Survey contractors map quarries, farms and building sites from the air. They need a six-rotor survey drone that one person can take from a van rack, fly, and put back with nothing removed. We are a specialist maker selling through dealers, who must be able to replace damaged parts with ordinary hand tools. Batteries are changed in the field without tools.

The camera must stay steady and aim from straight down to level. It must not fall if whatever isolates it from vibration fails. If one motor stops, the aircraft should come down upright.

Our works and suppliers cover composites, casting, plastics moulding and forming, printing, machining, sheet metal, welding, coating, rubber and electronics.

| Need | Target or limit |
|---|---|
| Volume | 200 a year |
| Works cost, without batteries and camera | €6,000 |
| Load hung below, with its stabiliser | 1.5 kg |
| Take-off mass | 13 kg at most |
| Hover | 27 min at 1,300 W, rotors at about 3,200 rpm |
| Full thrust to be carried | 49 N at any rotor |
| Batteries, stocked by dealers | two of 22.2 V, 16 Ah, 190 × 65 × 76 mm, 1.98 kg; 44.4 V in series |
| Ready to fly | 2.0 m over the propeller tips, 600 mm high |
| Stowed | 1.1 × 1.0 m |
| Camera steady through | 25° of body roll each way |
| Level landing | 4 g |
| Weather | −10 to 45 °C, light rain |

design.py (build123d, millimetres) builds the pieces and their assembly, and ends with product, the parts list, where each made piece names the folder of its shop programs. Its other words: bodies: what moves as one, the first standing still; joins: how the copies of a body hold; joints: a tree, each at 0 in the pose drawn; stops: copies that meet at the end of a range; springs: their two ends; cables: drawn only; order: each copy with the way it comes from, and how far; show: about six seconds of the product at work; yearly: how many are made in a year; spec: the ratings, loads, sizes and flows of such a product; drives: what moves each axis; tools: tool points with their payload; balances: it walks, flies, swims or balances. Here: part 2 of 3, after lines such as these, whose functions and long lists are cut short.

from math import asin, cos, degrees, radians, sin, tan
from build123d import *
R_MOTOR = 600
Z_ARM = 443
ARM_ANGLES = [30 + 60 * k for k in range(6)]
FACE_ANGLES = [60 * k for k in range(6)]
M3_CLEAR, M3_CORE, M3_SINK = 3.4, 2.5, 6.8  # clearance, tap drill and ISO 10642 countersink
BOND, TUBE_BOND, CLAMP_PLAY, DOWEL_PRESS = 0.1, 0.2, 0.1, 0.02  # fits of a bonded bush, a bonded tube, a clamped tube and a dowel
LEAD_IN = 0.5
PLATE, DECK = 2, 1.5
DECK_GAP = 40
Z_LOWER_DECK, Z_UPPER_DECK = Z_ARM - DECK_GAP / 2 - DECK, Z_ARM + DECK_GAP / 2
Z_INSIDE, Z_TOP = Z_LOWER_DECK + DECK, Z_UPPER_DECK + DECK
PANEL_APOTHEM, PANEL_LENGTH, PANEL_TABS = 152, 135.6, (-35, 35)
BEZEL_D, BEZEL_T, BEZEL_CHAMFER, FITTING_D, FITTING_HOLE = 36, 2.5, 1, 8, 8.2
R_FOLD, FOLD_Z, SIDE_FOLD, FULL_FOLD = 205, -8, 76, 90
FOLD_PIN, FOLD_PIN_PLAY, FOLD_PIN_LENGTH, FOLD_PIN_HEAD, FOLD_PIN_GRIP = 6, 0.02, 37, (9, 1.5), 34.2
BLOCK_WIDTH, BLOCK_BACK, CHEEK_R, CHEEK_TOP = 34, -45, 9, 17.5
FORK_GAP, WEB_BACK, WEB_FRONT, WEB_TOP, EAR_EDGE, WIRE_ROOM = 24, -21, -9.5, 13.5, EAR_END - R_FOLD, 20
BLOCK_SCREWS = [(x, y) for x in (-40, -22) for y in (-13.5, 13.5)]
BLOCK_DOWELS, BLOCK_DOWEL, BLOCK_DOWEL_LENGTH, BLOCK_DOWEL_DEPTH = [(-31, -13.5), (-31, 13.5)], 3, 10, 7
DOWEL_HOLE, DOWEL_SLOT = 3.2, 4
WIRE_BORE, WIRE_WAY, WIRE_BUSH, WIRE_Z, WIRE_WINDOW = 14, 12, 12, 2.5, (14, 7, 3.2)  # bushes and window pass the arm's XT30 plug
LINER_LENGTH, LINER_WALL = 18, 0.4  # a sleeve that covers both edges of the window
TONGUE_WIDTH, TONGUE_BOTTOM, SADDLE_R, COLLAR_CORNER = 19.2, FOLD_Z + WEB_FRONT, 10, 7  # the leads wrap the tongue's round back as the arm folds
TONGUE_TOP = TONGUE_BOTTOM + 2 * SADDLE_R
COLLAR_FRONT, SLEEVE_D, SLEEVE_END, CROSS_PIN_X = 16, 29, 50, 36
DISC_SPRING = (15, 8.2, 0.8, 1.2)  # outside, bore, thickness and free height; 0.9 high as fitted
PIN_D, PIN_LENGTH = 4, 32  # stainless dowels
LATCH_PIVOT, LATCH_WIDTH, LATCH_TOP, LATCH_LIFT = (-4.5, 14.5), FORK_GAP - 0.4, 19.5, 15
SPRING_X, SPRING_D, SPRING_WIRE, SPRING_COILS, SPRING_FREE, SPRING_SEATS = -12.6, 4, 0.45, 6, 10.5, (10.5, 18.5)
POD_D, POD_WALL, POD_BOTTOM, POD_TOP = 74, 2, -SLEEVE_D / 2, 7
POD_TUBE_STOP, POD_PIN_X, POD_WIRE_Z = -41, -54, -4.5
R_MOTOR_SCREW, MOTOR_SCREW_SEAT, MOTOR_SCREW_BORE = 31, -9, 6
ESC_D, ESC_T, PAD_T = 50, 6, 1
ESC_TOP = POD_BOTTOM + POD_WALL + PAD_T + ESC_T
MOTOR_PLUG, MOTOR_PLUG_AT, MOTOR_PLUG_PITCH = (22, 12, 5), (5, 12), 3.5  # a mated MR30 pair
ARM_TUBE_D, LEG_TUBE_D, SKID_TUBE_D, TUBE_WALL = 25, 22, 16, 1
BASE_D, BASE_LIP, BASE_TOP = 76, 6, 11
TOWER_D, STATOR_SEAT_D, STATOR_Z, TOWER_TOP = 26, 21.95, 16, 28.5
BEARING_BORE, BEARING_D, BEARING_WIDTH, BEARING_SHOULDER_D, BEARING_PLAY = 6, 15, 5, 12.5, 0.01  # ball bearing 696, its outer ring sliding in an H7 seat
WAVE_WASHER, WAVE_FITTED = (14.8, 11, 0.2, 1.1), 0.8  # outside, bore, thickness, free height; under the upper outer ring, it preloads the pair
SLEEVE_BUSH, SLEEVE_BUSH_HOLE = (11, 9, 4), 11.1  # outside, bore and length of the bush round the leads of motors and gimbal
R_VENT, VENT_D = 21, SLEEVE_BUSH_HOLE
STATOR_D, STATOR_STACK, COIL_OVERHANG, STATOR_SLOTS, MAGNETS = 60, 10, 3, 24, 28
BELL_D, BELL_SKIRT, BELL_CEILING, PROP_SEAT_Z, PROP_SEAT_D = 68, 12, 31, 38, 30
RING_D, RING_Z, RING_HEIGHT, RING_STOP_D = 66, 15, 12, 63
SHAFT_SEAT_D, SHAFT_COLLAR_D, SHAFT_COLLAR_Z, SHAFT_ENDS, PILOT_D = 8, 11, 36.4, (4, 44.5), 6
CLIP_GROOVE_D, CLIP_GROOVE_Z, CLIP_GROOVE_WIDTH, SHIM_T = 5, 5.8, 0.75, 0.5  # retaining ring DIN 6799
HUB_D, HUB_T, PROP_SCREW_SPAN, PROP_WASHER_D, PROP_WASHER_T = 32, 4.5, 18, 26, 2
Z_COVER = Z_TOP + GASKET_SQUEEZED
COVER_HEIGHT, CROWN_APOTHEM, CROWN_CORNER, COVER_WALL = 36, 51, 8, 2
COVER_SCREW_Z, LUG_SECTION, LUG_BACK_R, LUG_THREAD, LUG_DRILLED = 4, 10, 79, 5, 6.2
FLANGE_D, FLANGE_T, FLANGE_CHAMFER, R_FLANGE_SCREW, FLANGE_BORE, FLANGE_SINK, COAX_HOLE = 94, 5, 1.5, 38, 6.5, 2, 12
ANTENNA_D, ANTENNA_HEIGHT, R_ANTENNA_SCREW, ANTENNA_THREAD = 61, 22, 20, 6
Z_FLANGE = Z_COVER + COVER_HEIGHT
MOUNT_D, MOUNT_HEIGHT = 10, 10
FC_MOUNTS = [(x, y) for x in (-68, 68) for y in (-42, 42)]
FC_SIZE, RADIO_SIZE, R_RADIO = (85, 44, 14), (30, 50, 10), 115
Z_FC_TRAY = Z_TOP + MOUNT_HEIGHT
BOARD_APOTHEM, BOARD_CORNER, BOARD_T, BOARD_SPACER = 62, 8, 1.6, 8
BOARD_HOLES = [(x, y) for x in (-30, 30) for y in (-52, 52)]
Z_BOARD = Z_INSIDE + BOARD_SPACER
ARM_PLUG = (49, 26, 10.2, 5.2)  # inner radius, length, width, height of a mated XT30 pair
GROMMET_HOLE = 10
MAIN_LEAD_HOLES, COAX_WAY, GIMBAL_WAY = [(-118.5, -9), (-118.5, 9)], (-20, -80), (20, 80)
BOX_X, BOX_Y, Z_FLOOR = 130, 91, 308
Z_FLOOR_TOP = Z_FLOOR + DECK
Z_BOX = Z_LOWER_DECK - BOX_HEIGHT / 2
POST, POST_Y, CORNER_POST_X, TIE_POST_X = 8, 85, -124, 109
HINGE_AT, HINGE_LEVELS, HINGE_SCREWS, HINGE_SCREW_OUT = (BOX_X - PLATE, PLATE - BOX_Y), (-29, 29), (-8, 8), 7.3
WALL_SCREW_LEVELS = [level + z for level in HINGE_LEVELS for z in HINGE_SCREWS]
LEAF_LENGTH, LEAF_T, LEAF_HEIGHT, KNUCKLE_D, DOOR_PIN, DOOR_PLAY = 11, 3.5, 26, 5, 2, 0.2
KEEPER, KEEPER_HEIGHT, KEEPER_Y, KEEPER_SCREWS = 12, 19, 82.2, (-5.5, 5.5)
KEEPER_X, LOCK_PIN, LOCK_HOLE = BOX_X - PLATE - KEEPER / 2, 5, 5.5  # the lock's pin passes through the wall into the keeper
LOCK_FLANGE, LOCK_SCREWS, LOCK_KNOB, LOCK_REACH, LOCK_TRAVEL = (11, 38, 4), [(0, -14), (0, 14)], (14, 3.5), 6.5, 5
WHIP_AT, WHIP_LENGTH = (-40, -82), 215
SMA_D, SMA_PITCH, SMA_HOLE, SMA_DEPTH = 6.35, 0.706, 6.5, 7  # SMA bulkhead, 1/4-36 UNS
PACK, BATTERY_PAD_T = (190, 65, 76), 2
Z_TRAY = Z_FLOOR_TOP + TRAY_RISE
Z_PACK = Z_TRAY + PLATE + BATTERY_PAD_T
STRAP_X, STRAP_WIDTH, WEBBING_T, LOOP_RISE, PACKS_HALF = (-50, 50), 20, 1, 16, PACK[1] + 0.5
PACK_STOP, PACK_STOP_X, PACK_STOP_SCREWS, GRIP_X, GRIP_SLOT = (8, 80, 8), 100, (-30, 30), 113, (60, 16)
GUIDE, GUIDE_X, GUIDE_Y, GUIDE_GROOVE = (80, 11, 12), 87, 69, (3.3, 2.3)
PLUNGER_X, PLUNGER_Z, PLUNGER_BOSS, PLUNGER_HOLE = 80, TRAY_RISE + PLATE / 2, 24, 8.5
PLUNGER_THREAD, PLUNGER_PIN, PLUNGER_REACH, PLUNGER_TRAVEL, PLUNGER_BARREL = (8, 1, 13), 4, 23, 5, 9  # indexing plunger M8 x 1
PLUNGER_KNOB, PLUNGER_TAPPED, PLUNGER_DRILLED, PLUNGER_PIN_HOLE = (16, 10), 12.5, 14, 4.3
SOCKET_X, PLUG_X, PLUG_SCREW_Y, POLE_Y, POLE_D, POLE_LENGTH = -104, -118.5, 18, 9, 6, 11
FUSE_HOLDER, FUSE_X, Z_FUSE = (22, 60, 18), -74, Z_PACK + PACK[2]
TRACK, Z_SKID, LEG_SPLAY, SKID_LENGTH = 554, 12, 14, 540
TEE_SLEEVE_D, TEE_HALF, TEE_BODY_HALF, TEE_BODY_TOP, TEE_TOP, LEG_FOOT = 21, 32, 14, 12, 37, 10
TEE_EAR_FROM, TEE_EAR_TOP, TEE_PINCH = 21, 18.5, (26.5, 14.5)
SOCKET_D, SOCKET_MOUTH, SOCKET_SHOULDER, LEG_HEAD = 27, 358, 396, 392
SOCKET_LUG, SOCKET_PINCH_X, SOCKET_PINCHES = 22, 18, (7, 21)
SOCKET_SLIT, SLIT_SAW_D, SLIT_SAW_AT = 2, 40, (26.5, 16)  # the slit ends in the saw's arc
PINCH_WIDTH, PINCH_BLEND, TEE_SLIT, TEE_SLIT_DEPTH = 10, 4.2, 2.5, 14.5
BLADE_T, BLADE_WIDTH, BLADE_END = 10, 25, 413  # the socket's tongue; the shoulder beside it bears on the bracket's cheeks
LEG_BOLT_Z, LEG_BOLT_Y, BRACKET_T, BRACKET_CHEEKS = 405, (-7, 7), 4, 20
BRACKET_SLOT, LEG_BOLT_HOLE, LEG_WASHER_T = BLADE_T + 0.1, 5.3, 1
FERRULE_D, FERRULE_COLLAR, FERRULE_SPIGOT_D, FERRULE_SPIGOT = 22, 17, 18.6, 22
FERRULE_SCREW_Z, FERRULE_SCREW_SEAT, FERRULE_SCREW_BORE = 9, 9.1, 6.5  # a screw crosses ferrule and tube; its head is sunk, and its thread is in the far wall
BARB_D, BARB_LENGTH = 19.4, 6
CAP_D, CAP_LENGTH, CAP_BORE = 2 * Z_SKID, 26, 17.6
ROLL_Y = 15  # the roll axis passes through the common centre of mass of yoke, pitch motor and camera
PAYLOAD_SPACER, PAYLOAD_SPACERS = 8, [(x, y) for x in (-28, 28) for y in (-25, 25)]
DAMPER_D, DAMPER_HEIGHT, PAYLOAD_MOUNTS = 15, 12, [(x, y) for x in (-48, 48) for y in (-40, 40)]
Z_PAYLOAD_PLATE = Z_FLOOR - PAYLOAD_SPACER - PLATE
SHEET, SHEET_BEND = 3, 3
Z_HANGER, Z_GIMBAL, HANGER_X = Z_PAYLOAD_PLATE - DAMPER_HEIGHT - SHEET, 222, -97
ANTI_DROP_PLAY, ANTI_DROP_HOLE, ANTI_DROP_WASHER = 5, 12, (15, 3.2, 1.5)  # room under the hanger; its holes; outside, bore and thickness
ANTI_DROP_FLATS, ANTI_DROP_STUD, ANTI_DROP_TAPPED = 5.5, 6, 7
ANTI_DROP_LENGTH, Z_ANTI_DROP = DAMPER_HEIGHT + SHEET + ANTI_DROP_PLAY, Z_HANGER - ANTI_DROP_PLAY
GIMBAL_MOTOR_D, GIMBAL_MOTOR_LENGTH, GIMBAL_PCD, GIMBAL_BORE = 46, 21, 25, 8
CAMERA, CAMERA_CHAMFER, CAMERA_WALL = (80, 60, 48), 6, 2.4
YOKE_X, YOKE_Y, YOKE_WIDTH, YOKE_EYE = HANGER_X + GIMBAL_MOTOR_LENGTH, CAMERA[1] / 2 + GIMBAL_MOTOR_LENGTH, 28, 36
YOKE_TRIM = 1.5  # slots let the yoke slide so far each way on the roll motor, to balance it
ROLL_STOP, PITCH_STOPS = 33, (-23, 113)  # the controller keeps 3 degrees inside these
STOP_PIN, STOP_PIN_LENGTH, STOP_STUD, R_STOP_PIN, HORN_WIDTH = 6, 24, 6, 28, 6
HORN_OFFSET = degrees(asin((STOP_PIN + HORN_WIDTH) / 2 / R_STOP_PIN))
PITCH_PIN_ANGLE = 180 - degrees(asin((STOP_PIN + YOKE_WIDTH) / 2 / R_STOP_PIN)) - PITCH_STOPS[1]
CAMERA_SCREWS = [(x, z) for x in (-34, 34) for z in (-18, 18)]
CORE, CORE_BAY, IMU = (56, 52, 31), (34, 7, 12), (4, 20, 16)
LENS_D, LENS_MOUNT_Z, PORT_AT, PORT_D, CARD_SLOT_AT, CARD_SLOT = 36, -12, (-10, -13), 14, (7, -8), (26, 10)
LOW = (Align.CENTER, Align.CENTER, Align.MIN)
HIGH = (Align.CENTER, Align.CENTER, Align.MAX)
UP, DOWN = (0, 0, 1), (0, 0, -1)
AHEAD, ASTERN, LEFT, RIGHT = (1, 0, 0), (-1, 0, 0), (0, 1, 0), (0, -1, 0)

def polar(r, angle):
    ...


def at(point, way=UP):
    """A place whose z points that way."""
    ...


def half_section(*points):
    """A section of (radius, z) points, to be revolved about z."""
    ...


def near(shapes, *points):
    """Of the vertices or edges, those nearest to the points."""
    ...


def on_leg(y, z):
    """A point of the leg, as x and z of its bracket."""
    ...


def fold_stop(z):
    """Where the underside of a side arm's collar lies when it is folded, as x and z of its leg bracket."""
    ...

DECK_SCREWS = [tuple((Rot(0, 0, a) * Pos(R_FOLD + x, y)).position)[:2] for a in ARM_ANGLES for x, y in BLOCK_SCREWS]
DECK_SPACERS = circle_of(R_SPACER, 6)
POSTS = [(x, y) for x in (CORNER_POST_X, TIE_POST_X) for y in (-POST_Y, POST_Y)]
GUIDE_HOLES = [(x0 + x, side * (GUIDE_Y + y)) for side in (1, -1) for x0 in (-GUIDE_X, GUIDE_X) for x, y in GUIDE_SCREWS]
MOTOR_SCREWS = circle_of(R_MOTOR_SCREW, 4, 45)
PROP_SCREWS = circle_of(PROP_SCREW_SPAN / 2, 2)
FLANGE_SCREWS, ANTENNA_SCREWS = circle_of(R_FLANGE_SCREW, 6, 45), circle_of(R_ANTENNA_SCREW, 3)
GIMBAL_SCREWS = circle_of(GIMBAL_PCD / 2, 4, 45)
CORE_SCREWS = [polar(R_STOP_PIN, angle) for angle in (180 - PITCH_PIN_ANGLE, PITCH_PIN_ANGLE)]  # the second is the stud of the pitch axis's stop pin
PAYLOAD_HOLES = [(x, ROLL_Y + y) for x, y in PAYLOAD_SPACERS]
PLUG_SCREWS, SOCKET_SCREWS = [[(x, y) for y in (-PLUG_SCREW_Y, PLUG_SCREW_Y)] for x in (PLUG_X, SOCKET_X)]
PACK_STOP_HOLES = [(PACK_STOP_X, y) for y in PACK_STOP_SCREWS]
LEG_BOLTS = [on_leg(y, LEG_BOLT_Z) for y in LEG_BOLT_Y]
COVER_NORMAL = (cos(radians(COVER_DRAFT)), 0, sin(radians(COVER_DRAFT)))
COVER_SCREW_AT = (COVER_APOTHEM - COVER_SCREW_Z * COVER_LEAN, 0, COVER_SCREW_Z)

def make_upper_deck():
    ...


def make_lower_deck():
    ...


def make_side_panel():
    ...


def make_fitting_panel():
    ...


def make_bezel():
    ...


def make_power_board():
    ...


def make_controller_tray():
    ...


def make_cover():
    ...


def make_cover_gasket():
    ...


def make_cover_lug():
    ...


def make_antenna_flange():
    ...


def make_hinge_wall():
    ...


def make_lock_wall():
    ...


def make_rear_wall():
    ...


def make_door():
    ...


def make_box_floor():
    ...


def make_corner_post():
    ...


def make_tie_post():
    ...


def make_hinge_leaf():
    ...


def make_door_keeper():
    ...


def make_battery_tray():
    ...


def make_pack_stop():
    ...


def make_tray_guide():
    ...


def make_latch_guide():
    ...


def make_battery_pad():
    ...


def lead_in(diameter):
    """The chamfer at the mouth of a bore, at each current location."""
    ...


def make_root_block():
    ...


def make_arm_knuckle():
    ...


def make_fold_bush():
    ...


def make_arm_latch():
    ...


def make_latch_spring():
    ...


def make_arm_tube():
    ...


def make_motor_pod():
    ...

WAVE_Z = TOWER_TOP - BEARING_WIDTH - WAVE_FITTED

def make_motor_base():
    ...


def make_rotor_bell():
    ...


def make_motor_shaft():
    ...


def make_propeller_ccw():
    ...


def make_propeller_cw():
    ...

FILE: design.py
def make_propeller_washer():
    with BuildPart() as washer:
        add(ring(PROP_WASHER_D, PILOT_D + 0.3, PROP_WASHER_T))
        with Locations(*PROP_SCREWS):
            Hole(M3_CLEAR / 2)
    return washer.part


# ---------------------------------------------------------------- landing gear

def bracket_flange():
    """The flange from the side; its sloping front is the stop of the arm that folds down beside the leg."""
    with BuildSketch() as flange:
        Polygon((BLOCK_BACK, 0), (BLOCK_BACK, -BRACKET_T), fold_stop(-BRACKET_T), fold_stop(0), align=None)
    return flange.sketch


def make_leg_bracket():
    inboard, outboard = on_leg(SOCKET_D / 2, SOCKET_SHOULDER), on_leg(-SOCKET_D / 2, SOCKET_SHOULDER)
    with BuildPart() as bracket:
        extrude(Plane.XZ * bracket_flange(), BLOCK_WIDTH / 2, both=True)
        with BuildSketch(Plane.XZ) as cheek:
            Polygon((BLOCK_BACK, -BRACKET_T), inboard, outboard, fold_stop(-BRACKET_T), align=None)
            fillet(near(cheek.vertices(), inboard, outboard), 2)
        extrude(amount=BRACKET_CHEEKS / 2, both=True)
        with Locations((0, 0, -BRACKET_T)):
            Box(200, BRACKET_SLOT, 40, align=HIGH, mode=Mode.SUBTRACT)
        with Locations(*BLOCK_SCREWS):
            Hole(M3_CLEAR / 2)
        with Locations(*BLOCK_DOWELS):
            Hole(DOWEL_HOLE / 2)
        with Locations(*[at((x, 0, z), LEFT) for x, z in LEG_BOLTS]):
            Hole(LEG_BOLT_HOLE / 2)
    return bracket.part


def pinch_section(diameter, reach):
    """A round collar with a lug along +x."""
    with BuildSketch() as section:
        Circle(diameter / 2)
        Rectangle(reach, PINCH_WIDTH, align=(Align.MIN, Align.CENTER))
        fillet([v for v in section.vertices() if 0 < v.X < reach - 1], PINCH_BLEND)
    return section.sketch


def pinch_hole():
    """Clearance in the near jaw and M3 in the far one, at each current location."""
    Hole(1.5, PINCH_WIDTH)
    Hole(M3_CLEAR / 2, PINCH_WIDTH / 2)


def make_leg_socket():
    shoulder = SOCKET_SHOULDER - SOCKET_MOUTH
    with BuildPart() as socket:
        extrude(pinch_section(SOCKET_D, SOCKET_LUG), shoulder)
        with BuildSketch(Plane.XY.offset(shoulder)):
            RectangleRounded(BLADE_T, BLADE_WIDTH, 1)
        extrude(amount=BLADE_END - SOCKET_SHOULDER)
        chamfer(socket.edges().group_by(Axis.Z)[-1], LEAD_IN)
        with Locations(at((0, 0, 0), DOWN)):
            Hole((LEG_TUBE_D + CLAMP_PLAY) / 2, LEG_HEAD - SOCKET_MOUTH)
            lead_in(LEG_TUBE_D + CLAMP_PLAY)
        with BuildSketch(Plane.XZ):
            with Locations((SLIT_SAW_AT[0], 0)):
                SlotCenterToCenter(2 * SLIT_SAW_AT[1], SLIT_SAW_D, rotation=90)
        extrude(amount=SOCKET_SLIT / 2, both=True, mode=Mode.SUBTRACT)
        with Locations(*[at((SOCKET_PINCH_X, -PINCH_WIDTH / 2, z), RIGHT) for z in SOCKET_PINCHES]):
            pinch_hole()
        with Locations(*[at((0, y, LEG_BOLT_Z - SOCKET_MOUTH), AHEAD) for y in LEG_BOLT_Y]):
            Hole(LEG_BOLT_HOLE / 2)
    return socket.part


def make_leg_tube():
    return ring(LEG_TUBE_D, LEG_TUBE_D - 2 * TUBE_WALL, LEG_HEAD - LEG_FOOT)


def make_skid_tube():
    inset = FERRULE_LENGTH - FERRULE_SCREW_Z
    with BuildPart() as tube:
        add(ring(SKID_TUBE_D, SKID_TUBE_D - 2 * TUBE_WALL, SKID_LENGTH))
        with Locations(*[at((0, 0, z), LEFT) for z in (inset, SKID_LENGTH - inset)]):
            Hole(M3_CLEAR / 2)
    return tube.part


def make_skid_tee():
    r, flank = TEE_SLEEVE_D / 2, 20
    touch = polar(r, -flank)
    widest = (SOCKET_D / 2, touch[1] + (SOCKET_D / 2 - touch[0]) / tan(radians(flank)))
    with BuildPart() as tee:
        with BuildSketch(Plane.XY.offset(-r)) as plan:
            Circle(SOCKET_D / 2)
            Rectangle(2 * TEE_BODY_HALF, TEE_SLEEVE_D)
            fillet([v for v in plan.vertices() if abs(v.X) < TEE_BODY_HALF - 1], 6.5)
        extrude(amount=r + TEE_BODY_TOP)
        with BuildSketch(Plane.YZ):
            Circle(r)
            side = [touch, widest, (SOCKET_D / 2 + 1, TEE_BODY_TOP)]
            Polygon(*side, *[(-y, z) for y, z in side[::-1]], align=None)
        extrude(amount=TEE_BODY_HALF, both=True, mode=Mode.INTERSECT)
        extrude(Plane((0, 0, 0), x_dir=UP, z_dir=AHEAD) * pinch_section(TEE_SLEEVE_D, TEE_EAR_TOP), TEE_HALF, both=True)
        with Locations((0, 0, TEE_BODY_TOP)):
            Box(2 * TEE_EAR_FROM, SOCKET_D, 10, align=LOW, mode=Mode.SUBTRACT)
            Cylinder(SOCKET_D / 2, TEE_TOP - TEE_BODY_TOP, align=LOW)
        with Locations((0, 0, TEE_TOP)):
            Hole((LEG_TUBE_D + TUBE_BOND) / 2, TEE_TOP - LEG_FOOT)
            lead_in(LEG_TUBE_D + TUBE_BOND)
        with Locations(at((0, 0, 0), AHEAD)):
            Hole((SKID_TUBE_D + CLAMP_PLAY) / 2)
        with Locations(at((TEE_HALF, 0, 0), AHEAD), at((-TEE_HALF, 0, 0), ASTERN)):
            lead_in(SKID_TUBE_D + CLAMP_PLAY)
        with BuildSketch():
            with Locations((-TEE_HALF, 0), (TEE_HALF, 0)):
                Rectangle(2 * TEE_SLIT_DEPTH, TEE_SLIT)
        extrude(amount=TEE_EAR_TOP, mode=Mode.SUBTRACT)
        with Locations(*[at((way * TEE_PINCH[0], -PINCH_WIDTH / 2, TEE_PINCH[1]), RIGHT) for way in (1, -1)]):
            pinch_hole()
    return tee.part


FERRULE_LENGTH = FERRULE_COLLAR + FERRULE_SPIGOT
FERRULE_TAPER = [(FERRULE_D / 2 - 1, 0), (FERRULE_D / 2, 2)]
FERRULE_BARB = [(BARB_D / 2, FERRULE_LENGTH - BARB_LENGTH), (BARB_D / 2, FERRULE_LENGTH - BARB_LENGTH + 1), (CAP_BORE / 2, FERRULE_LENGTH)]


def make_skid_ferrule():
    bore, neck = (SKID_TUBE_D + CLAMP_PLAY) / 2, FERRULE_SPIGOT_D / 2
    with BuildPart() as ferrule:
        revolve(half_section((bore, LEAD_IN), (bore + LEAD_IN, 0), *FERRULE_TAPER, (FERRULE_D / 2, FERRULE_COLLAR), (neck, FERRULE_COLLAR), (neck, FERRULE_LENGTH - BARB_LENGTH),
                             *FERRULE_BARB, (bore, FERRULE_LENGTH)), Axis.Z)
        with Locations(at((0, CAP_D / 2, FERRULE_SCREW_Z), LEFT)):
            Hole(1.5)
            Hole(M3_CLEAR / 2, CAP_D / 2)
            Hole(FERRULE_SCREW_BORE / 2, CAP_D / 2 - FERRULE_SCREW_SEAT)
    return ferrule.part


def make_skid_cap():
    with BuildPart() as cap:
        Cone(CAP_D / 2, CAP_D / 2 - 0.3, CAP_LENGTH, align=LOW)
        fillet(cap.edges().filter_by(GeomType.CIRCLE).sort_by(Axis.Z)[-1], 6)
        Cylinder(CAP_BORE / 2, FERRULE_SPIGOT + 0.5, align=LOW, mode=Mode.SUBTRACT)
        fillet([e for e in cap.edges().filter_by(GeomType.CIRCLE) if abs(e.radius - CAP_BORE / 2) < 0.01], 0.8)
    return cap.part


# ---------------------------------------------------------------- payload

def make_payload_plate():
    x, y = PAYLOAD_MOUNTS[-1]
    with BuildPart() as plate:
        with BuildSketch():
            RectangleRounded(2 * x + 16, 2 * y + 16, 8)
            RectangleRounded(40, 56, 8, mode=Mode.SUBTRACT)
        extrude(amount=PLATE)
        with Locations(*PAYLOAD_MOUNTS, *PAYLOAD_SPACERS):
            Hole(M3_CLEAR / 2)
    return plate.part


def gimbal_holes(trim):
    """The holes for one face of a gimbal motor; with a trim, those for its screws are slots."""
    with BuildSketch() as holes:
        Circle(SLEEVE_BUSH_HOLE / 2)
        with Locations(*GIMBAL_SCREWS):
            if trim:
                SlotCenterToCenter(2 * trim, M3_CLEAR)
            else:
                Circle(M3_CLEAR / 2)
    return holes.sketch


def hanger_plan():
    x, y = PAYLOAD_MOUNTS[-1]
    side = [(HANGER_X + SHEET_BEND, GIMBAL_MOTOR_D / 2), (-82, GIMBAL_MOTOR_D / 2), (-x - 10, y + 10), (-x + 14, y + 10), (-22, y - 6), (22, y - 6), (x - 14, y + 10), (x + 10, y + 10)]
    with BuildSketch() as plan:
        Polygon(*[(u, -v) for u, v in side], *side[::-1], align=None)
        fillet(plan.vertices().filter_by(lambda v: v.X > side[0][0] + 1), 8)
        with Locations(*PAYLOAD_MOUNTS):
            Circle(M3_CLEAR / 2, mode=Mode.SUBTRACT)
        with Locations(*PAYLOAD_SPACERS):
            Circle(ANTI_DROP_HOLE / 2, mode=Mode.SUBTRACT)
    return plan.sketch


def arm_of(length, width, eye, horns=(), trim=0):
    """A strip from a bend at the origin along +x, ending in the eye for a gimbal motor; horns at those angles meet a stop pin."""
    holes = gimbal_holes(trim)
    with BuildSketch() as strip:
        Rectangle(length, width, align=(Align.MIN, Align.CENTER))
        with Locations((length, 0)):
            Circle(eye / 2)
        if eye > width:
            fillet(strip.vertices().filter_by(lambda v: 1 < v.X < length), 8)
        for angle in horns:
            with Locations(Pos(length) * Rot(0, 0, angle) * Pos((R_STOP_PIN + 1) / 2)):
                SlotCenterToCenter(R_STOP_PIN + 1, HORN_WIDTH)
        with Locations((length, 0)):
            add(holes, mode=Mode.SUBTRACT)
    return strip.sketch


def bend_section():
    """A quarter turn of the sheet, about the origin, between -x and +y."""
    with BuildSketch() as section:
        Circle(SHEET_BEND + SHEET)
        Circle(SHEET_BEND, mode=Mode.SUBTRACT)
        Rectangle(20, 20, align=(Align.MAX, Align.MIN), mode=Mode.INTERSECT)
    return section.sketch


HANGER_DROP = Z_HANGER - Z_GIMBAL - SHEET_BEND
ROLL_PIN_AT = (HANGER_X, 0, Z_GIMBAL + R_STOP_PIN - Z_HANGER)
YOKE_BEND_X, YOKE_BEND_Y = YOKE_X + SHEET + SHEET_BEND, YOKE_Y - SHEET_BEND


def make_gimbal_hanger():
    with BuildPart() as hanger:
        extrude(hanger_plan(), SHEET)
        extrude(Plane((HANGER_X + SHEET_BEND, 0, -SHEET_BEND), AHEAD, RIGHT) * bend_section(), GIMBAL_MOTOR_D / 2, both=True)
        extrude(Plane((HANGER_X, 0, -SHEET_BEND), DOWN, ASTERN) * arm_of(HANGER_DROP, GIMBAL_MOTOR_D, GIMBAL_MOTOR_D), SHEET)
        with Locations(at(ROLL_PIN_AT, AHEAD)):
            Hole(1.5, SHEET + 1)
    return hanger.part


def yoke_roll_arm():
    return arm_of(YOKE_BEND_Y - ROLL_Y, YOKE_WIDTH, YOKE_EYE, [way * (ROLL_STOP + HORN_OFFSET) - 90 for way in (1, -1)], YOKE_TRIM)


def yoke_pitch_arm():
    """Its horn stops the camera one way, and its upper edge the other."""
    return arm_of(-YOKE_BEND_X, YOKE_WIDTH, YOKE_EYE, [PITCH_PIN_ANGLE + PITCH_STOPS[0] - HORN_OFFSET])


def make_gimbal_yoke():
    with BuildPart() as yoke:
        extrude(Plane((YOKE_X, YOKE_BEND_Y, 0), RIGHT, AHEAD) * yoke_roll_arm(), SHEET)
        extrude(Pos(YOKE_BEND_X, YOKE_BEND_Y) * bend_section(), YOKE_WIDTH / 2, both=True)
        extrude(Plane((YOKE_BEND_X, YOKE_Y + SHEET, 0), AHEAD, RIGHT) * yoke_pitch_arm(), SHEET)
    return yoke.part


def make_camera_plate():
    with BuildPart() as plate:
        with BuildSketch():
            RectangleRounded(CAMERA[0], CAMERA[2], 4)
        extrude(amount=SHEET)
        Hole(SLEEVE_BUSH_HOLE / 2)
        with Locations(*CAMERA_SCREWS, *CORE_SCREWS):
            Hole(M3_CLEAR / 2)
        with Locations(*[(x, y, SHEET) for x, y in GIMBAL_SCREWS]):
            CounterSinkHole(M3_CLEAR / 2, M3_SINK / 2, counter_sink_angle=90)
    return plate.part


CAMERA_JOINT = CAMERA[1] / 2 - SHEET


def make_camera_housing():
    length, width, height = CAMERA
    with BuildPart() as housing:
        with BuildSketch(Plane.XZ.offset(-CAMERA_JOINT)):
            RectangleRounded(length, height, 4)
        extrude(amount=width - SHEET)
        with BuildSketch() as plan:
            Rectangle(length, width)
            chamfer(plan.vertices().group_by(Axis.Y)[0], CAMERA_CHAMFER)
        extrude(amount=height, both=True, mode=Mode.INTERSECT)
        with BuildPart(mode=Mode.SUBTRACT):
            with BuildSketch(Plane.XZ.offset(-CAMERA_JOINT)) as room:
                Rectangle(length - 2 * CAMERA_WALL, height - 2 * CAMERA_WALL)
                with Locations(*CAMERA_SCREWS):
                    Rectangle(9, 9, mode=Mode.SUBTRACT)
                fillet(room.vertices(), 1.5)
            extrude(amount=width - SHEET - CAMERA_WALL)
            with BuildSketch() as inner_plan:
                Rectangle(length - 2 * CAMERA_WALL, width - 2 * CAMERA_WALL)
                chamfer(inner_plan.vertices().group_by(Axis.Y)[0], CAMERA_CHAMFER - 1.4)
            extrude(amount=height, both=True, mode=Mode.INTERSECT)
        with Locations(*[at((x, CAMERA_JOINT, z), LEFT) for x, z in CAMERA_SCREWS]):
            Hole(2, 6)  # for heat-set inserts
        with Locations(at((0, 0, -height / 2), DOWN)):
            Hole(LENS_D / 2 + 0.5, 5)
        with Locations(at((PORT_AT[0], -width / 2, PORT_AT[1]), RIGHT)):
            Hole(PORT_D / 2, 5)
        with BuildSketch(Plane.YZ.offset(length / 2)):
            with Locations(CARD_SLOT_AT):
                SlotOverall(*CARD_SLOT)
        extrude(amount=-CAMERA_WALL, mode=Mode.SUBTRACT)
    return housing.part


# ---------------------------------------------------------------- standard and bought parts

def ring(outside, bore, height):
    with BuildPart() as part:
        Cylinder(outside / 2, height, align=LOW)
        Hole(bore / 2)
    return part.part


def disc(diameter, height, edge=0.0):
    with BuildPart() as part:
        Cylinder(diameter / 2, height, align=LOW)
        if edge:
            fillet(part.edges().filter_by(GeomType.CIRCLE).sort_by(Axis.Z)[-1], edge)
    return part.part


def cased(size, corner=2):
    with BuildPart() as case:
        Box(*size, align=LOW)
        fillet(case.edges().filter_by(Axis.Z), corner)
    return case.part


def screw(standard, d, length):
    """ISO 7380 button head, ISO 4762 cap head or ISO 10642 countersunk head."""
    head, key = {
        ("ISO7380", 3): ([(1.5, 0), (2.85, 0), (2.85, 0.25), (2.6, 0.66), (2, 1.25), (1.2, 1.65)], 2),
        ("ISO4762", 3): ([(1.5, 0), (2.75, 0), (2.75, 2.7), (2.5, 3)], 2.5),
        ("ISO4762", 5): ([(2.5, 0), (4.25, 0), (4.25, 4.5), (3.8, 5)], 4),
        ("ISO10642", 3): ([(1.5, -1.86), (3.36, 0)], 2)}[standard, d]
    top = head[-1][1]
    with BuildPart() as part:
        revolve(half_section((0, -length), (0.38 * d, -length), (d / 2, 0.12 * d - length), *head, (0, top)), Axis.Z)
        with BuildSketch(Plane.XY.offset(top)):
            RegularPolygon(key / 2, 6, major_radius=False)
        extrude(amount=-0.55 * key, mode=Mode.SUBTRACT)
    return part.part


def hex_nut(d, flats, height, collar=0.0):
    """A nut or a spacer; a lock nut has a round collar on top."""
    with BuildPart() as nut:
        with BuildSketch():
            RegularPolygon(flats / 2, 6, major_radius=False)
        extrude(amount=height - collar)
        if collar:
            Cylinder(0.47 * flats, height, align=LOW)
        Hole(d / 2)
    return nut.part


def dowel(d, length):
    with BuildPart() as pin:
        Cylinder(d / 2, length, align=LOW)
        chamfer(pin.edges().filter_by(GeomType.CIRCLE), 0.1 * d)
    return pin.part


def fold_pin():
    with BuildPart() as pin:
        Cylinder((FOLD_PIN - FOLD_PIN_PLAY) / 2, FOLD_PIN_LENGTH, align=HIGH)
        chamfer(pin.edges().filter_by(GeomType.CIRCLE).sort_by(Axis.Z)[0], LEAD_IN)
        add(disc(*FOLD_PIN_HEAD, 0.5))
        with Locations((0, 0, -FOLD_PIN_GRIP - CLIP_GROOVE_WIDTH)):
            add(ring(FOLD_PIN + 1, CLIP_GROOVE_D, CLIP_GROOVE_WIDTH), mode=Mode.SUBTRACT)
    return pin.part


def wire_liner():
    """A round sleeve, pressed flat in the knuckle's window."""
    width, height, corner = WIRE_WINDOW
    with BuildPart() as liner:
        with BuildSketch(Plane.YZ):
            for inset, mode in ((BOND / 2, Mode.ADD), (BOND / 2 + LINER_WALL, Mode.SUBTRACT)):
                RectangleRounded(width - 2 * inset, height - 2 * inset, corner - inset, mode=mode)
        extrude(amount=LINER_LENGTH)
    return liner.part


def disc_spring():
    """At its free height, standing on its inner edge."""
    outside, bore, thickness, height = DISC_SPRING
    with BuildPart() as spring:
        revolve(half_section((bore / 2, 0), (outside / 2, height - thickness), (outside / 2, height), (bore / 2, thickness)), Axis.Z)
    return spring.part


def wave_washer():
    """At its free height, with three waves."""
    outside, bore, thickness, height = WAVE_WASHER
    rims = [Edge.make_spline([(*polar(d / 2, a), (height - thickness) * sin(radians(1.5 * a)) ** 2) for a in range(0, 360, 15)], periodic=True) for d in (outside, bore)]
    with BuildPart() as washer:
        extrude(Face.make_surface_from_curves(*rims), thickness, UP)
    return washer.part


def heat_set_insert():
    with BuildPart() as insert:
        Cylinder(2, 4, align=HIGH)
        Hole(1.5)
    return insert.part


def retaining_ring():
    with BuildPart() as clip:
        add(ring(11, CLIP_GROOVE_D, 0.7))
        with BuildSketch():
            Polygon((0, -2.1), (6, -2.9), (6, 2.9), (0, 2.1), align=None)
        extrude(amount=0.7, mode=Mode.SUBTRACT)
    return clip.part


def stator():
    with BuildPart() as core:
        with BuildSketch():
            Circle(STATOR_D / 2)
            Circle(STATOR_D / 2 - 1.2, mode=Mode.SUBTRACT)
            with PolarLocations(STATOR_D / 2, STATOR_SLOTS, 180 / STATOR_SLOTS):
                Rectangle(4, 1.6, mode=Mode.SUBTRACT)
            Circle(17)
            Circle(11, mode=Mode.SUBTRACT)
            with PolarLocations(23, STATOR_SLOTS):
                Rectangle(13, 2.4)
        extrude(amount=STATOR_STACK)
        with BuildSketch(Plane.XY.offset(-COIL_OVERHANG)):
            with PolarLocations(0, STATOR_SLOTS):
                Polygon((17.5, -2), (28, -3.2), (28, 3.2), (17.5, 2), align=None)
        extrude(amount=STATOR_STACK + 2 * COIL_OVERHANG)
    return core.part


def magnet_ring():
    with BuildPart() as rotor:
        with BuildSketch():
            Circle(RING_D / 2 - 0.03)
            Circle(STATOR_D / 2 + 0.3, mode=Mode.SUBTRACT)
            with PolarLocations(STATOR_D / 2 + 0.8, MAGNETS):
                Rectangle(2, 1.2, mode=Mode.SUBTRACT)
        extrude(amount=RING_HEIGHT)
    return rotor.part


def rubber_mount():
    with BuildPart() as mount:
        r, h = MOUNT_D / 2, MOUNT_HEIGHT
        revolve(half_section((0, 4), (1.5, 4), (1.5, 0), (r, 0), (r, 2), (r - 1, h / 2), (r, h - 2), (r, h), (1.5, h), (1.5, h - 4), (0, h - 4)), Axis.Z)
    return mount.part


def ball_damper():
    with BuildPart() as damper:
        with Locations((0, 0, DAMPER_HEIGHT / 2)):
            Sphere(DAMPER_D / 2)
        Cylinder(DAMPER_D / 2 + 1, DAMPER_HEIGHT, align=LOW, mode=Mode.INTERSECT)
        with Locations(at((0, 0, 0), DOWN), at((0, 0, DAMPER_HEIGHT))):
            Hole(1.5, 4)
    return damper.part


def anti_drop_pin():
    """A male-female hex spacer, hanging from its shoulder."""
    with BuildPart() as pin:
        with BuildSketch():
            RegularPolygon(ANTI_DROP_FLATS / 2, 6, major_radius=False)
        extrude(amount=-ANTI_DROP_LENGTH)
        Cylinder(1.5, ANTI_DROP_STUD, align=LOW)
        with Locations(at((0, 0, -ANTI_DROP_LENGTH), DOWN)):
            Hole(1.5, ANTI_DROP_TAPPED)
    return pin.part


def grommet():
    with BuildPart() as part:
        r = GROMMET_HOLE / 2
        revolve(half_section((3.4, -1.5), (r + 1.5, -1.5), (r + 1.5, 0), (r, 0), (r, DECK), (r + 1.5, DECK), (r + 1.5, DECK + 1.5), (3.4, DECK + 1.5)), Axis.Z)
    return part.part


FITTING_LENGTH = 16


def panel_fitting():
    with BuildPart() as fitting:
        add(disc(10.5, 1.5, 1))
        Cylinder(FITTING_D / 2, FITTING_LENGTH, align=HIGH)
    return fitting.part


def satellite_antenna():
    with BuildPart() as antenna:
        add(disc(ANTENNA_D, ANTENNA_HEIGHT, 5))
        with Locations(*ANTENNA_SCREWS):
            Cylinder(1.5, ANTENNA_THREAD, align=LOW, mode=Mode.SUBTRACT)
    return antenna.part


def sma_jack():
    with BuildPart() as jack:
        with BuildSketch():
            RegularPolygon(4, 6, major_radius=False)
        extrude(amount=2.5)
        Cylinder(2, 10, align=LOW)
        Cylinder(SMA_D / 2, 10, align=HIGH)
    return jack.part


def whip():
    with BuildPart() as part:
        revolve(half_section((0, -SMA_DEPTH), (0, -WHIP_LENGTH), (1.6, -WHIP_LENGTH), (2.2, 50 - WHIP_LENGTH), (4, 85 - WHIP_LENGTH), (4, -30), (5, -26), (5, 0), (SMA_D / 2, 0), (SMA_D / 2, -SMA_DEPTH)), Axis.Z)
    return part.part


def lock_body():
    with BuildPart() as body:
        add(cased(LOCK_FLANGE, 4))
        Hole(LOCK_PIN / 2 + 0.05)
        with Locations(*LOCK_SCREWS):
            Hole(1.5)
    return body.part


def plunger_body():
    d, _, length = PLUNGER_THREAD
    with BuildPart() as body:
        add(hex_nut(PLUNGER_PIN, 10, PLUNGER_BARREL, 4))
        Cylinder(d / 2, length, align=HIGH)
        Hole(PLUNGER_PIN / 2 + 0.05)
    return body.part


def locking_pin(d, reach, body, knob):
    """The moving part of a plunger: a pin that reaches so far in, and a knob on top of the body."""
    with BuildPart() as pin:
        with Locations((0, 0, body)):
            Cylinder(d / 2, body + reach, align=HIGH)
            chamfer(pin.edges().filter_by(GeomType.CIRCLE).sort_by(Axis.Z)[0], LEAD_IN)
            add(disc(*knob, knob[1] / 3))
    return pin.part


def battery_pack():
    with BuildPart() as pack:
        Box(*PACK, align=LOW)
        fillet(pack.edges().filter_by(Axis.X), 4)
    return pack.part

def battery_strap():
    top = Z_PACK + PACK[2] - Z_TRAY
    with BuildPart() as strap:
        for thick, mode in ((WEBBING_T, Mode.ADD), (0, Mode.SUBTRACT)):
            with BuildSketch(Plane.YZ) as loop:
                with Locations((0, top / 2)):
                    Rectangle(2 * (PACKS_HALF + thick), top + 2 * thick)
                fillet(loop.vertices().group_by(Axis.Y)[-1], 4 + thick)
            extrude(amount=STRAP_WIDTH / 2, both=True, mode=mode)
    return strap.part


def carrying_loop():
    sewn = STRAP_X[1] - STRAP_WIDTH / 2
    half = [(sewn + STRAP_WIDTH, 0), (sewn, 0), (sewn - LOOP_RISE, LOOP_RISE)]
    line = [*half, *[(-x, z) for x, z in half[::-1]]]
    with BuildPart() as loop:
        with BuildSketch(Plane.XZ):
            Polygon(*[(x, z + WEBBING_T) for x, z in line], *line[::-1], align=None)
        extrude(amount=STRAP_WIDTH / 2, both=True)
    return loop.part


PLUG_TOP, POLE_Z = Z_TRAY + 18, Z_TRAY + 10


def battery_plug():
    """The airframe's half: its pins are dead once the tray is out."""
    with BuildPart() as plug:
        add(cased((15, 50, PLUG_TOP - Z_FLOOR_TOP)))
        with Locations(*[at((7.5, y, POLE_Z - Z_FLOOR_TOP), AHEAD) for y in (-POLE_Y, POLE_Y)]):
            add(disc(POLE_D, POLE_LENGTH, 1.5))
        with Locations((0, -PLUG_SCREW_Y), (0, PLUG_SCREW_Y)):
            Cylinder(1.5, 8, align=LOW, mode=Mode.SUBTRACT)
    return plug.part


def battery_socket():
    """The batteries' half: its live contacts lie deep in the shroud."""
    with BuildPart() as socket:
        add(cased((14, 50, PLUG_TOP - Z_TRAY - PLATE)))
        with Locations(*[at((-7, y, POLE_Z - Z_TRAY - PLATE), ASTERN) for y in (-POLE_Y, POLE_Y)]):
            CounterSinkHole(POLE_D / 2 + 0.05, POLE_D / 2 + 1, POLE_LENGTH + 1, 90)
        with Locations((0, -PLUG_SCREW_Y), (0, PLUG_SCREW_Y)):
            Cylinder(1.5, 8, align=LOW, mode=Mode.SUBTRACT)
    return socket.part


GIMBAL_HALF = GIMBAL_MOTOR_LENGTH / 2 - 0.1


def gimbal_motor_half(diameter):
    """The case or the rotor of a hollow-shaft gimbal motor, on its mounting face."""
    with BuildPart() as half:
        add(ring(diameter, GIMBAL_BORE, GIMBAL_HALF))
        with Locations(*GIMBAL_SCREWS):
            Cylinder(1.5, 5, align=LOW, mode=Mode.SUBTRACT)
    return half.part


def stop_pin():
    with BuildPart() as pin:
        add(disc(STOP_PIN, STOP_PIN_LENGTH, 0.3))
        Cylinder(1.5, STOP_STUD, align=HIGH)
        with BuildSketch(Plane.XY.offset(STOP_PIN_LENGTH)):
            RegularPolygon(1, 6, major_radius=False)
        extrude(amount=-2, mode=Mode.SUBTRACT)
    return pin.part


def camera_core():
    with BuildPart() as core:
        with Locations((0, CAMERA_JOINT, LENS_MOUNT_Z)):
            Box(*CORE, align=(Align.CENTER, Align.MAX, Align.MIN))
        with Locations((-CORE[0] / 2, CAMERA_JOINT, 0)):
            Box(*CORE_BAY, align=(Align.MIN, Align.MAX, Align.CENTER), mode=Mode.SUBTRACT)
        with Locations(at((0, 0, LENS_MOUNT_Z), DOWN)):
            Hole(15, 5)
        with Locations(*[at((x, CAMERA_JOINT, z), LEFT) for x, z in CORE_SCREWS]):
            Hole(1.5, 5)
    return core.part


def lens():
    with BuildPart() as barrel:
        revolve(half_section((0, -13), (13, -13), (15, -15), (LENS_D / 2, -15), (LENS_D / 2, 0), (15, 0), (15, 4), (0, 4)), Axis.Z)
    return barrel.part


# ---------------------------------------------------------------- places

FACES = [Rot(0, 0, a) for a in FACE_ANGLES]
FOLDS = [Rot(0, 0, a) * Pos(R_FOLD, 0, Z_ARM) for a in ARM_ANGLES]
PODS = [Rot(0, 0, a) * Pos(R_MOTOR, 0, Z_ARM) for a in ARM_ANGLES]
ROTORS = [pod * Rot(0, 0, 90) for pod in PODS]
PANELS = [face * Location(Plane((PANEL_APOTHEM, 0, Z_ARM), LEFT, AHEAD)) for face in FACES]
LEG_ARMS = (4, 1)
LEGS = [Rot(0, 0, a) * Pos(0, -TRACK / 2, Z_SKID) * Rot(-LEG_SPLAY, 0, 0) for a in (0, 180)]
BRACKETS = [FOLDS[k] * Pos(0, 0, Z_LOWER_DECK - Z_ARM) for k in LEG_ARMS]
# at a skid's ends, y points outboard
SKID_ENDS = {way: [Location(Plane((way * (SKID_LENGTH / 2 - FERRULE_LENGTH), y, Z_SKID), (0, 0, up), (way, 0, 0))) for y, up in ((-TRACK / 2, way), (TRACK / 2, -way))] for way in (1, -1)}
GIMBAL = Pos(0, 0, Z_GIMBAL)
ROLL_FACES = [GIMBAL * Location(Plane((x, ROLL_Y, 0), LEFT, way)) for x, way in ((HANGER_X, AHEAD), (YOKE_X, ASTERN))]
PITCH_FACES = [GIMBAL * Location(Plane((0, y, 0), AHEAD, way)) for y, way in ((YOKE_Y, RIGHT), (CAMERA[1] / 2, LEFT))]
HANGER, PAYLOAD_PLATE = Pos(0, ROLL_Y, Z_HANGER), Pos(0, ROLL_Y, Z_PAYLOAD_PLATE)
HINGES = [Pos(*HINGE_AT, Z_BOX + z) for z in HINGE_LEVELS]
DOOR_LOCK, PLUNGER = [Location(Plane((x, BOX_Y, z), AHEAD, LEFT)) for x, z in ((KEEPER_X, Z_BOX), (PLUNGER_X, Z_FLOOR_TOP + PLUNGER_Z))]
GUIDES = [Pos(0, 0, Z_FLOOR_TOP) * Rot(0, 0, a) * Pos(x, GUIDE_Y) for a in (0, 180) for x in (GUIDE_X, -GUIDE_X)]


def spots(points, z, way=UP):
    return [at((x, y, z), way) for x, y in points]


def each(frames, *places):
    return [frame * place for frame in frames for place in places]


def across(x, z, length):
    """A pin that lies across an arm, centred."""
    return at((x, -length / 2, z), LEFT)


def on_bracket(way, out):
    """On the leg bolts' lines, that far out from a bracket's cheek."""
    return each(LEGS, *[at((way * (BRACKET_CHEEKS / 2 + out), y, LEG_BOLT_Z), (way, 0, 0)) for y in LEG_BOLT_Y])


def wire_bushes(fold, pod):
    """In the root block's web and in the pod's wall."""
    return [fold * at(((WEB_BACK + WEB_FRONT - WIRE_BUSH) / 2, 0, WIRE_Z), AHEAD), pod * at((POD_TUBE_STOP, 0, POD_WIRE_Z), AHEAD)]


BUTTON_M3 = {length: f"ISO7380 M3x{length}" for length in (5, 6, 8, 10, 12, 20)}
SCREWS = {  # name: standard, places
    "Upper deck screw": (BUTTON_M3[8], spots(DECK_SCREWS, Z_TOP)),
    "Lower deck screw": (BUTTON_M3[8], spots([p for i, p in enumerate(DECK_SCREWS) if i // 4 not in LEG_ARMS] + DECK_SPACERS, Z_LOWER_DECK, DOWN)),
    "Bracket screw": ("ISO4762 M3x12", each(BRACKETS, *spots(BLOCK_SCREWS, -BRACKET_T, DOWN))),
    "Lug screw": (BUTTON_M3[20], spots(DECK_SPACERS, Z_TOP + LUG_SECTION)),
    "Cover screw": (BUTTON_M3[6], each(FACES, Pos(0, 0, Z_COVER) * at(COVER_SCREW_AT, COVER_NORMAL))),
    "Flange screw": (BUTTON_M3[12], spots(FLANGE_SCREWS, Z_FLANGE + FLANGE_T - FLANGE_SINK)),
    "Antenna screw": ("ISO10642 M3x10", spots(ANTENNA_SCREWS, Z_FLANGE + 0.04, DOWN)),
    "Board screw": (BUTTON_M3[5], spots(BOARD_HOLES, Z_LOWER_DECK, DOWN) + spots(BOARD_HOLES, Z_BOARD + BOARD_T)),
    "Controller mount screw": (BUTTON_M3[5], spots(FC_MOUNTS, Z_UPPER_DECK, DOWN) + spots(FC_MOUNTS, Z_FC_TRAY + PLATE)),
    "Post screw": (BUTTON_M3[8], spots(POSTS, Z_FLOOR, DOWN) + spots(POSTS, Z_INSIDE)),
    "Wall screw": (BUTTON_M3[6], [at((CORNER_POST_X, side * BOX_Y, Z_BOX + z), (0, side, 0)) for side in (-1, 1) for z in WALL_SCREW_LEVELS]
                   + [at((-BOX_X, y, Z_BOX + z), ASTERN) for y in (-POST_Y, POST_Y) for z in HINGE_LEVELS]),
    "Hinge screw": (BUTTON_M3[5], [at((HINGE_AT[0] - HINGE_SCREW_OUT, -BOX_Y, Z_BOX + z), RIGHT) for z in WALL_SCREW_LEVELS]),
    "Door screw": (BUTTON_M3[5], [at((BOX_X, HINGE_AT[1] + HINGE_SCREW_OUT, Z_BOX + z), AHEAD) for z in WALL_SCREW_LEVELS]),
    "Keeper screw": (BUTTON_M3[8], [at((BOX_X, KEEPER_Y, Z_BOX + z), AHEAD) for z in KEEPER_SCREWS]),
    "Lock screw": (BUTTON_M3[6], each([DOOR_LOCK], *spots(LOCK_SCREWS, -PLATE, DOWN))),
    "Floor screw": (BUTTON_M3[8], spots(GUIDE_HOLES + PLUG_SCREWS, Z_FLOOR, DOWN)),
    "Tray screw": (BUTTON_M3[8], spots(SOCKET_SCREWS + PACK_STOP_HOLES, Z_TRAY, DOWN)),
    "Payload screw": (BUTTON_M3[5], spots(PAYLOAD_HOLES, Z_FLOOR_TOP)),
    "Anti-drop screw": (BUTTON_M3[6], spots(PAYLOAD_HOLES, Z_ANTI_DROP - ANTI_DROP_WASHER[2], DOWN)),
    "Payload mount screw": (BUTTON_M3[5], each([PAYLOAD_PLATE], *spots(PAYLOAD_MOUNTS, PLATE))),
    "Hanger screw": (BUTTON_M3[6], each([HANGER], *spots(PAYLOAD_MOUNTS, 0, DOWN)) + each(ROLL_FACES[:1], *spots(GIMBAL_SCREWS, -SHEET, DOWN))),
    "Yoke screw": (BUTTON_M3[6], each([ROLL_FACES[1], PITCH_FACES[0]], *spots(GIMBAL_SCREWS, -SHEET, DOWN))),
    "Pitch screw": ("ISO10642 M3x6", each(PITCH_FACES[1:], *spots(GIMBAL_SCREWS, 0.04 - SHEET, DOWN))),
    "Camera screw": (BUTTON_M3[6], [GIMBAL * at((x, CAMERA[1] / 2, z), LEFT) for x, z in CORE_SCREWS[:1] + CAMERA_SCREWS]),
    "Motor screw": ("ISO4762 M3x20", each(PODS, *spots(MOTOR_SCREWS, MOTOR_SCREW_SEAT, DOWN))),
    "Propeller screw": (BUTTON_M3[12], each(ROTORS, *spots(PROP_SCREWS, PROP_SEAT_Z + HUB_T + PROP_WASHER_T))),
    "Leg bolt": ("ISO4762 M5x30", on_bracket(1, LEG_WASHER_T)),
    "Ferrule screw": (BUTTON_M3[20], each([*SKID_ENDS[1], *SKID_ENDS[-1]], at((0, FERRULE_SCREW_SEAT, FERRULE_SCREW_Z), LEFT))),
    "Pinch screw": (BUTTON_M3[10], each(LEGS, *[at((way * TEE_PINCH[0], -PINCH_WIDTH / 2, TEE_PINCH[1]), RIGHT) for way in (1, -1)],
                                        *[at((SOCKET_PINCH_X, -PINCH_WIDTH / 2, SOCKET_MOUTH + z), RIGHT) for z in SOCKET_PINCHES])),
}


def placed(piece, places):
    return [place * piece for place in places]


def screws(name):
    standard, size = SCREWS[name][0].split(" M")
    return placed(screw(standard, *map(int, size.split("x"))), SCREWS[name][1])


if __name__ == "__main__":
    leaf, cap = make_hinge_leaf(), make_skid_cap()
    bearing_places = each(PODS, Pos(0, 0, POD_TOP), Pos(0, 0, TOWER_TOP - BEARING_WIDTH))
    fitting_places = each(PANELS[::2], Pos(0, 0, PLATE + BEZEL_T))
    assembly = Compound(children=[
        Pos(0, 0, Z_LOWER_DECK) * make_lower_deck(),  # Lower deck-1
        Pos(0, 0, Z_UPPER_DECK) * make_upper_deck(),  # Upper deck-1
        *placed(make_side_panel(), PANELS[1::2]),  # Side panel
        *placed(make_fitting_panel(), PANELS[::2]),  # Fitting panel
        *placed(make_bezel(), each(PANELS[::2], Pos(0, 0, PLATE))),  # Bezel
        fitting_places[0] * panel_fitting(),  # Arming button-1
        *placed(panel_fitting(), fitting_places[1:]),  # Status lamp
        *placed(hex_nut(FITTING_D, 13, 4), each(PANELS[::2], at((0, 0, 0), DOWN))),  # Fitting nut
        *placed(hex_nut(3, 5.5, DECK_GAP), spots(DECK_SPACERS, Z_INSIDE)),  # Deck spacer
        *placed(hex_nut(3, 5.5, BOARD_SPACER), spots(BOARD_HOLES, Z_INSIDE)),  # Board spacer
        Pos(0, 0, Z_BOARD) * make_power_board(),  # Power board-1
        *placed(cased(ARM_PLUG[1:], 1), [Rot(0, 0, a) * Pos(ARM_PLUG[0] + ARM_PLUG[1] / 2, 0, Z_BOARD + BOARD_T) for a in ARM_ANGLES]),  # Arm plug
        FACES[1] * Pos(R_RADIO, 0, Z_INSIDE) * cased(RADIO_SIZE),  # RTK receiver-1
        FACES[4] * Pos(R_RADIO, 0, Z_INSIDE) * cased(RADIO_SIZE),  # Telemetry radio-1
        FACES[5] * Pos(R_RADIO, 0, Z_INSIDE) * cased(RADIO_SIZE),  # Control receiver-1
        *placed(grommet(), spots([*MAIN_LEAD_HOLES, COAX_WAY, GIMBAL_WAY], Z_LOWER_DECK) + spots([GIMBAL_WAY], Z_FLOOR)),  # Grommet
        *placed(rubber_mount(), spots(FC_MOUNTS, Z_TOP)),  # Rubber mount
        Pos(0, 0, Z_FC_TRAY) * make_controller_tray(),  # Controller tray-1
        Pos(0, 0, Z_FC_TRAY + PLATE) * cased(FC_SIZE, 4),  # Flight controller-1
        *placed(make_cover_lug(), each(FACES, Pos(LUG_BACK_R, 0, Z_TOP))),  # Cover lug
        Pos(0, 0, Z_TOP) * make_cover_gasket(),  # Cover gasket-1
        Pos(0, 0, Z_COVER) * make_cover(),  # Cover-1
        Pos(0, 0, Z_FLANGE) * make_antenna_flange(),  # Antenna flange-1
        Pos(0, 0, Z_FLANGE + FLANGE_T) * satellite_antenna(),  # Satellite antenna-1
        *placed(ring(7, 3.2, 0.5), spots(FLANGE_SCREWS, Z_FLANGE - COVER_WALL, DOWN)),  # Flange washer
        *placed(hex_nut(3, 5.5, 4, 1.6), spots(FLANGE_SCREWS, Z_FLANGE - COVER_WALL - 0.5, DOWN)),  # Flange nut
        Pos(0, 0, Z_FLOOR) * make_box_floor(),  # Box floor-1
        Location(Plane((0, PLATE - BOX_Y, Z_BOX), AHEAD, RIGHT)) * make_hinge_wall(),  # Hinge wall-1
        Location(Plane((0, BOX_Y, Z_BOX), AHEAD, RIGHT)) * make_lock_wall(),  # Lock wall-1
        Location(Plane((-BOX_X, 0, Z_BOX), LEFT, AHEAD)) * make_rear_wall(),  # Rear wall-1
        Location(Plane((BOX_X - PLATE, 0, Z_BOX), LEFT, AHEAD)) * make_door(),  # Door-1
        *placed(make_corner_post(), [Pos(x, y, Z_BOX) for x, y in POSTS[:2]]),  # Corner post
        *placed(make_tie_post(), [Pos(x, y, Z_BOX) for x, y in POSTS[2:]]),  # Tie post
        *placed(leaf, HINGES + each(HINGES, Location(Plane((0, 0, 0), RIGHT, DOWN)))),  # Hinge leaf
        *placed(dowel(DOOR_PIN, 24), each(HINGES, Pos(0, 0, -12))),  # Door pin
        Pos(KEEPER_X, KEEPER_Y, Z_BOX) * make_door_keeper(),  # Door keeper-1
        DOOR_LOCK * lock_body(),  # Door lock body-1
        DOOR_LOCK * locking_pin(LOCK_PIN, LOCK_REACH, LOCK_FLANGE[2], LOCK_KNOB),  # Door lock pin-1
        GUIDES[0] * make_latch_guide(),  # Latch guide-1
        *placed(make_tray_guide(), GUIDES[1:]),  # Tray guide
        PLUNGER * plunger_body(),  # Tray plunger body-1
        PLUNGER * locking_pin(PLUNGER_PIN, PLUNGER_REACH, PLUNGER_BARREL, PLUNGER_KNOB),  # Tray plunger pin-1
        Pos(0, 0, Z_TRAY) * make_battery_tray(),  # Battery tray-1
        Pos(0, 0, Z_TRAY + PLATE) * make_battery_pad(),  # Battery pad-1
        *placed(battery_pack(), [Pos(0, side * (PACKS_HALF - PACK[1] / 2), Z_PACK) for side in (-1, 1)]),  # Battery
        *placed(battery_strap(), [Pos(x, 0, Z_TRAY) for x in STRAP_X]),  # Battery strap
        Pos(0, 0, Z_FUSE + WEBBING_T) * carrying_loop(),  # Carrying loop-1
        Pos(PACK_STOP_X, 0, Z_TRAY + PLATE) * make_pack_stop(),  # Pack stop-1
        Pos(FUSE_X, 0, Z_FUSE) * cased(FUSE_HOLDER, 4),  # Main fuse-1
        Pos(SOCKET_X, 0, Z_TRAY + PLATE) * battery_socket(),  # Battery socket-1
        Pos(PLUG_X, 0, Z_FLOOR_TOP) * battery_plug(),  # Battery plug-1
        Pos(*WHIP_AT, Z_FLOOR_TOP) * sma_jack(),  # Antenna jack-1
        Pos(*WHIP_AT, Z_FLOOR - 2) * hex_nut(SMA_D, 8, 2),  # Jack nut-1
        Pos(*WHIP_AT, Z_FLOOR - 2) * whip(),  # Whip antenna-1
        *placed(make_root_block(), FOLDS),  # Root block
        *placed(dowel(BLOCK_DOWEL, BLOCK_DOWEL_LENGTH), each(FOLDS, *spots(BLOCK_DOWELS, BLOCK_DOWEL_DEPTH - DECK_GAP / 2, DOWN))),  # Block dowel
        *placed(make_arm_knuckle(), FOLDS),  # Arm knuckle
        *placed(make_arm_latch(), FOLDS),  # Arm latch
        *placed(make_latch_spring(), each(FOLDS, Pos(SPRING_X, 0, SPRING_SEATS[0]))),  # Latch spring
        *placed(fold_pin(), each(FOLDS, at((0, BLOCK_WIDTH / 2, FOLD_Z), LEFT))),  # Fold pin
        *placed(retaining_ring(), each(FOLDS, Location(Plane((0, BLOCK_WIDTH / 2 - FOLD_PIN_GRIP - CLIP_GROOVE_WIDTH, FOLD_Z), DOWN, LEFT)))),  # Fold clip
        *placed(dowel(PIN_D, PIN_LENGTH), each(FOLDS, across(*LATCH_PIVOT, PIN_LENGTH))),  # Latch pin
        *placed(make_fold_bush(), each(FOLDS, *[at((0, side * FORK_GAP / 2, FOLD_Z), (0, -side, 0)) for side in (1, -1)])),  # Fold bush
        *placed(disc_spring(), each(FOLDS, *[at((0, side * TONGUE_WIDTH / 2, FOLD_Z), (0, side, 0)) for side in (1, -1)])),  # Disc spring
        *placed(ring(WIRE_BORE - BOND, WIRE_WAY, WIRE_BUSH), [place for fold, pod in zip(FOLDS, PODS) for place in wire_bushes(fold, pod)]),  # Wire bush
        *placed(wire_liner(), each(FOLDS, Pos(0, 0, TONGUE_TOP + WIRE_WINDOW[1] / 2))),  # Wire liner
        *placed(make_arm_tube(), each(FOLDS, Location(Plane((COLLAR_FRONT, 0, 0), DOWN, AHEAD)))),  # Arm tube
        *placed(dowel(PIN_D, PIN_LENGTH), each(FOLDS, across(CROSS_PIN_X, 0, PIN_LENGTH))),  # Knuckle pin
        *placed(dowel(PIN_D, 28), each(PODS, across(POD_PIN_X, 0, 28))),  # Pod pin
        *placed(make_motor_pod(), PODS),  # Motor pod
        *placed(disc(ESC_D - 4, PAD_T), each(PODS, Pos(0, 0, POD_BOTTOM + POD_WALL))),  # Thermal pad
        *placed(disc(ESC_D, ESC_T, 1), each(PODS, Pos(0, 0, POD_BOTTOM + POD_WALL + PAD_T))),  # Speed controller
        *placed(cased(MOTOR_PLUG, 1), each(PODS, Pos(*MOTOR_PLUG_AT, ESC_TOP))),  # Motor plug
        *placed(make_motor_base(), PODS),  # Motor base
        *placed(ring(*SLEEVE_BUSH), each(PODS, at((R_VENT, 0, BASE_TOP), DOWN))),  # Vent bush
        *placed(wave_washer(), each(PODS, Pos(0, 0, WAVE_Z))),  # Wave washer
        *placed(stator(), each(PODS, Pos(0, 0, STATOR_Z))),  # Stator
        *placed(ring(BEARING_D, 9.3, BEARING_WIDTH), bearing_places),  # Bearing outer ring
        *placed(ring(8.9, BEARING_BORE, BEARING_WIDTH), bearing_places),  # Bearing inner ring
        *placed(make_motor_shaft(), ROTORS),  # Motor shaft
        *placed(make_rotor_bell(), ROTORS),  # Rotor bell
        *placed(magnet_ring(), each(ROTORS, Pos(0, 0, RING_Z))),  # Magnet ring
        *placed(ring(8.5, BEARING_BORE + 0.1, SHIM_T), each(ROTORS, Pos(0, 0, POD_TOP - SHIM_T))),  # Shim
        *placed(retaining_ring(), each(ROTORS, Pos(0, 0, CLIP_GROOVE_Z))),  # Retaining ring
        *placed(make_propeller_ccw(), each(ROTORS[::2], Pos(0, 0, PROP_SEAT_Z))),  # Propeller CCW
        *placed(make_propeller_cw(), each(ROTORS[1::2], Pos(0, 0, PROP_SEAT_Z))),  # Propeller CW
        *placed(make_propeller_washer(), each(ROTORS, Pos(0, 0, PROP_SEAT_Z + HUB_T))),  # Propeller washer
        *placed(make_leg_bracket(), BRACKETS),  # Leg bracket
        *placed(make_leg_socket(), each(LEGS, Pos(0, 0, SOCKET_MOUTH))),  # Leg socket
        *placed(ring(10, 5.3, LEG_WASHER_T), on_bracket(1, 0) + on_bracket(-1, 0)),  # Leg washer
        *placed(hex_nut(5, 8, 6.2, 1.5), on_bracket(-1, LEG_WASHER_T)),  # Leg nut
        *placed(make_leg_tube(), each(LEGS, Pos(0, 0, LEG_FOOT))),  # Leg tube
        *placed(make_skid_tee(), LEGS),  # Skid tee
        *placed(make_skid_tube(), each(SKID_ENDS[1], Pos(0, 0, FERRULE_LENGTH - SKID_LENGTH))),  # Skid tube
        *placed(make_skid_ferrule(), SKID_ENDS[1] + SKID_ENDS[-1]),  # Skid ferrule
        *placed(cap, each(SKID_ENDS[1], Pos(0, 0, FERRULE_COLLAR))),  # Black skid cap
        *placed(cap, each(SKID_ENDS[-1], Pos(0, 0, FERRULE_COLLAR))),  # Red skid cap
        *placed(hex_nut(3, 5.5, PAYLOAD_SPACER), spots(PAYLOAD_HOLES, Z_PAYLOAD_PLATE + PLATE)),  # Payload spacer
        PAYLOAD_PLATE * make_payload_plate(),  # Payload plate-1
        *placed(ball_damper(), each([HANGER], *spots(PAYLOAD_MOUNTS, SHEET))),  # Gimbal damper
        *placed(anti_drop_pin(), spots(PAYLOAD_HOLES, Z_PAYLOAD_PLATE)),  # Anti-drop pin
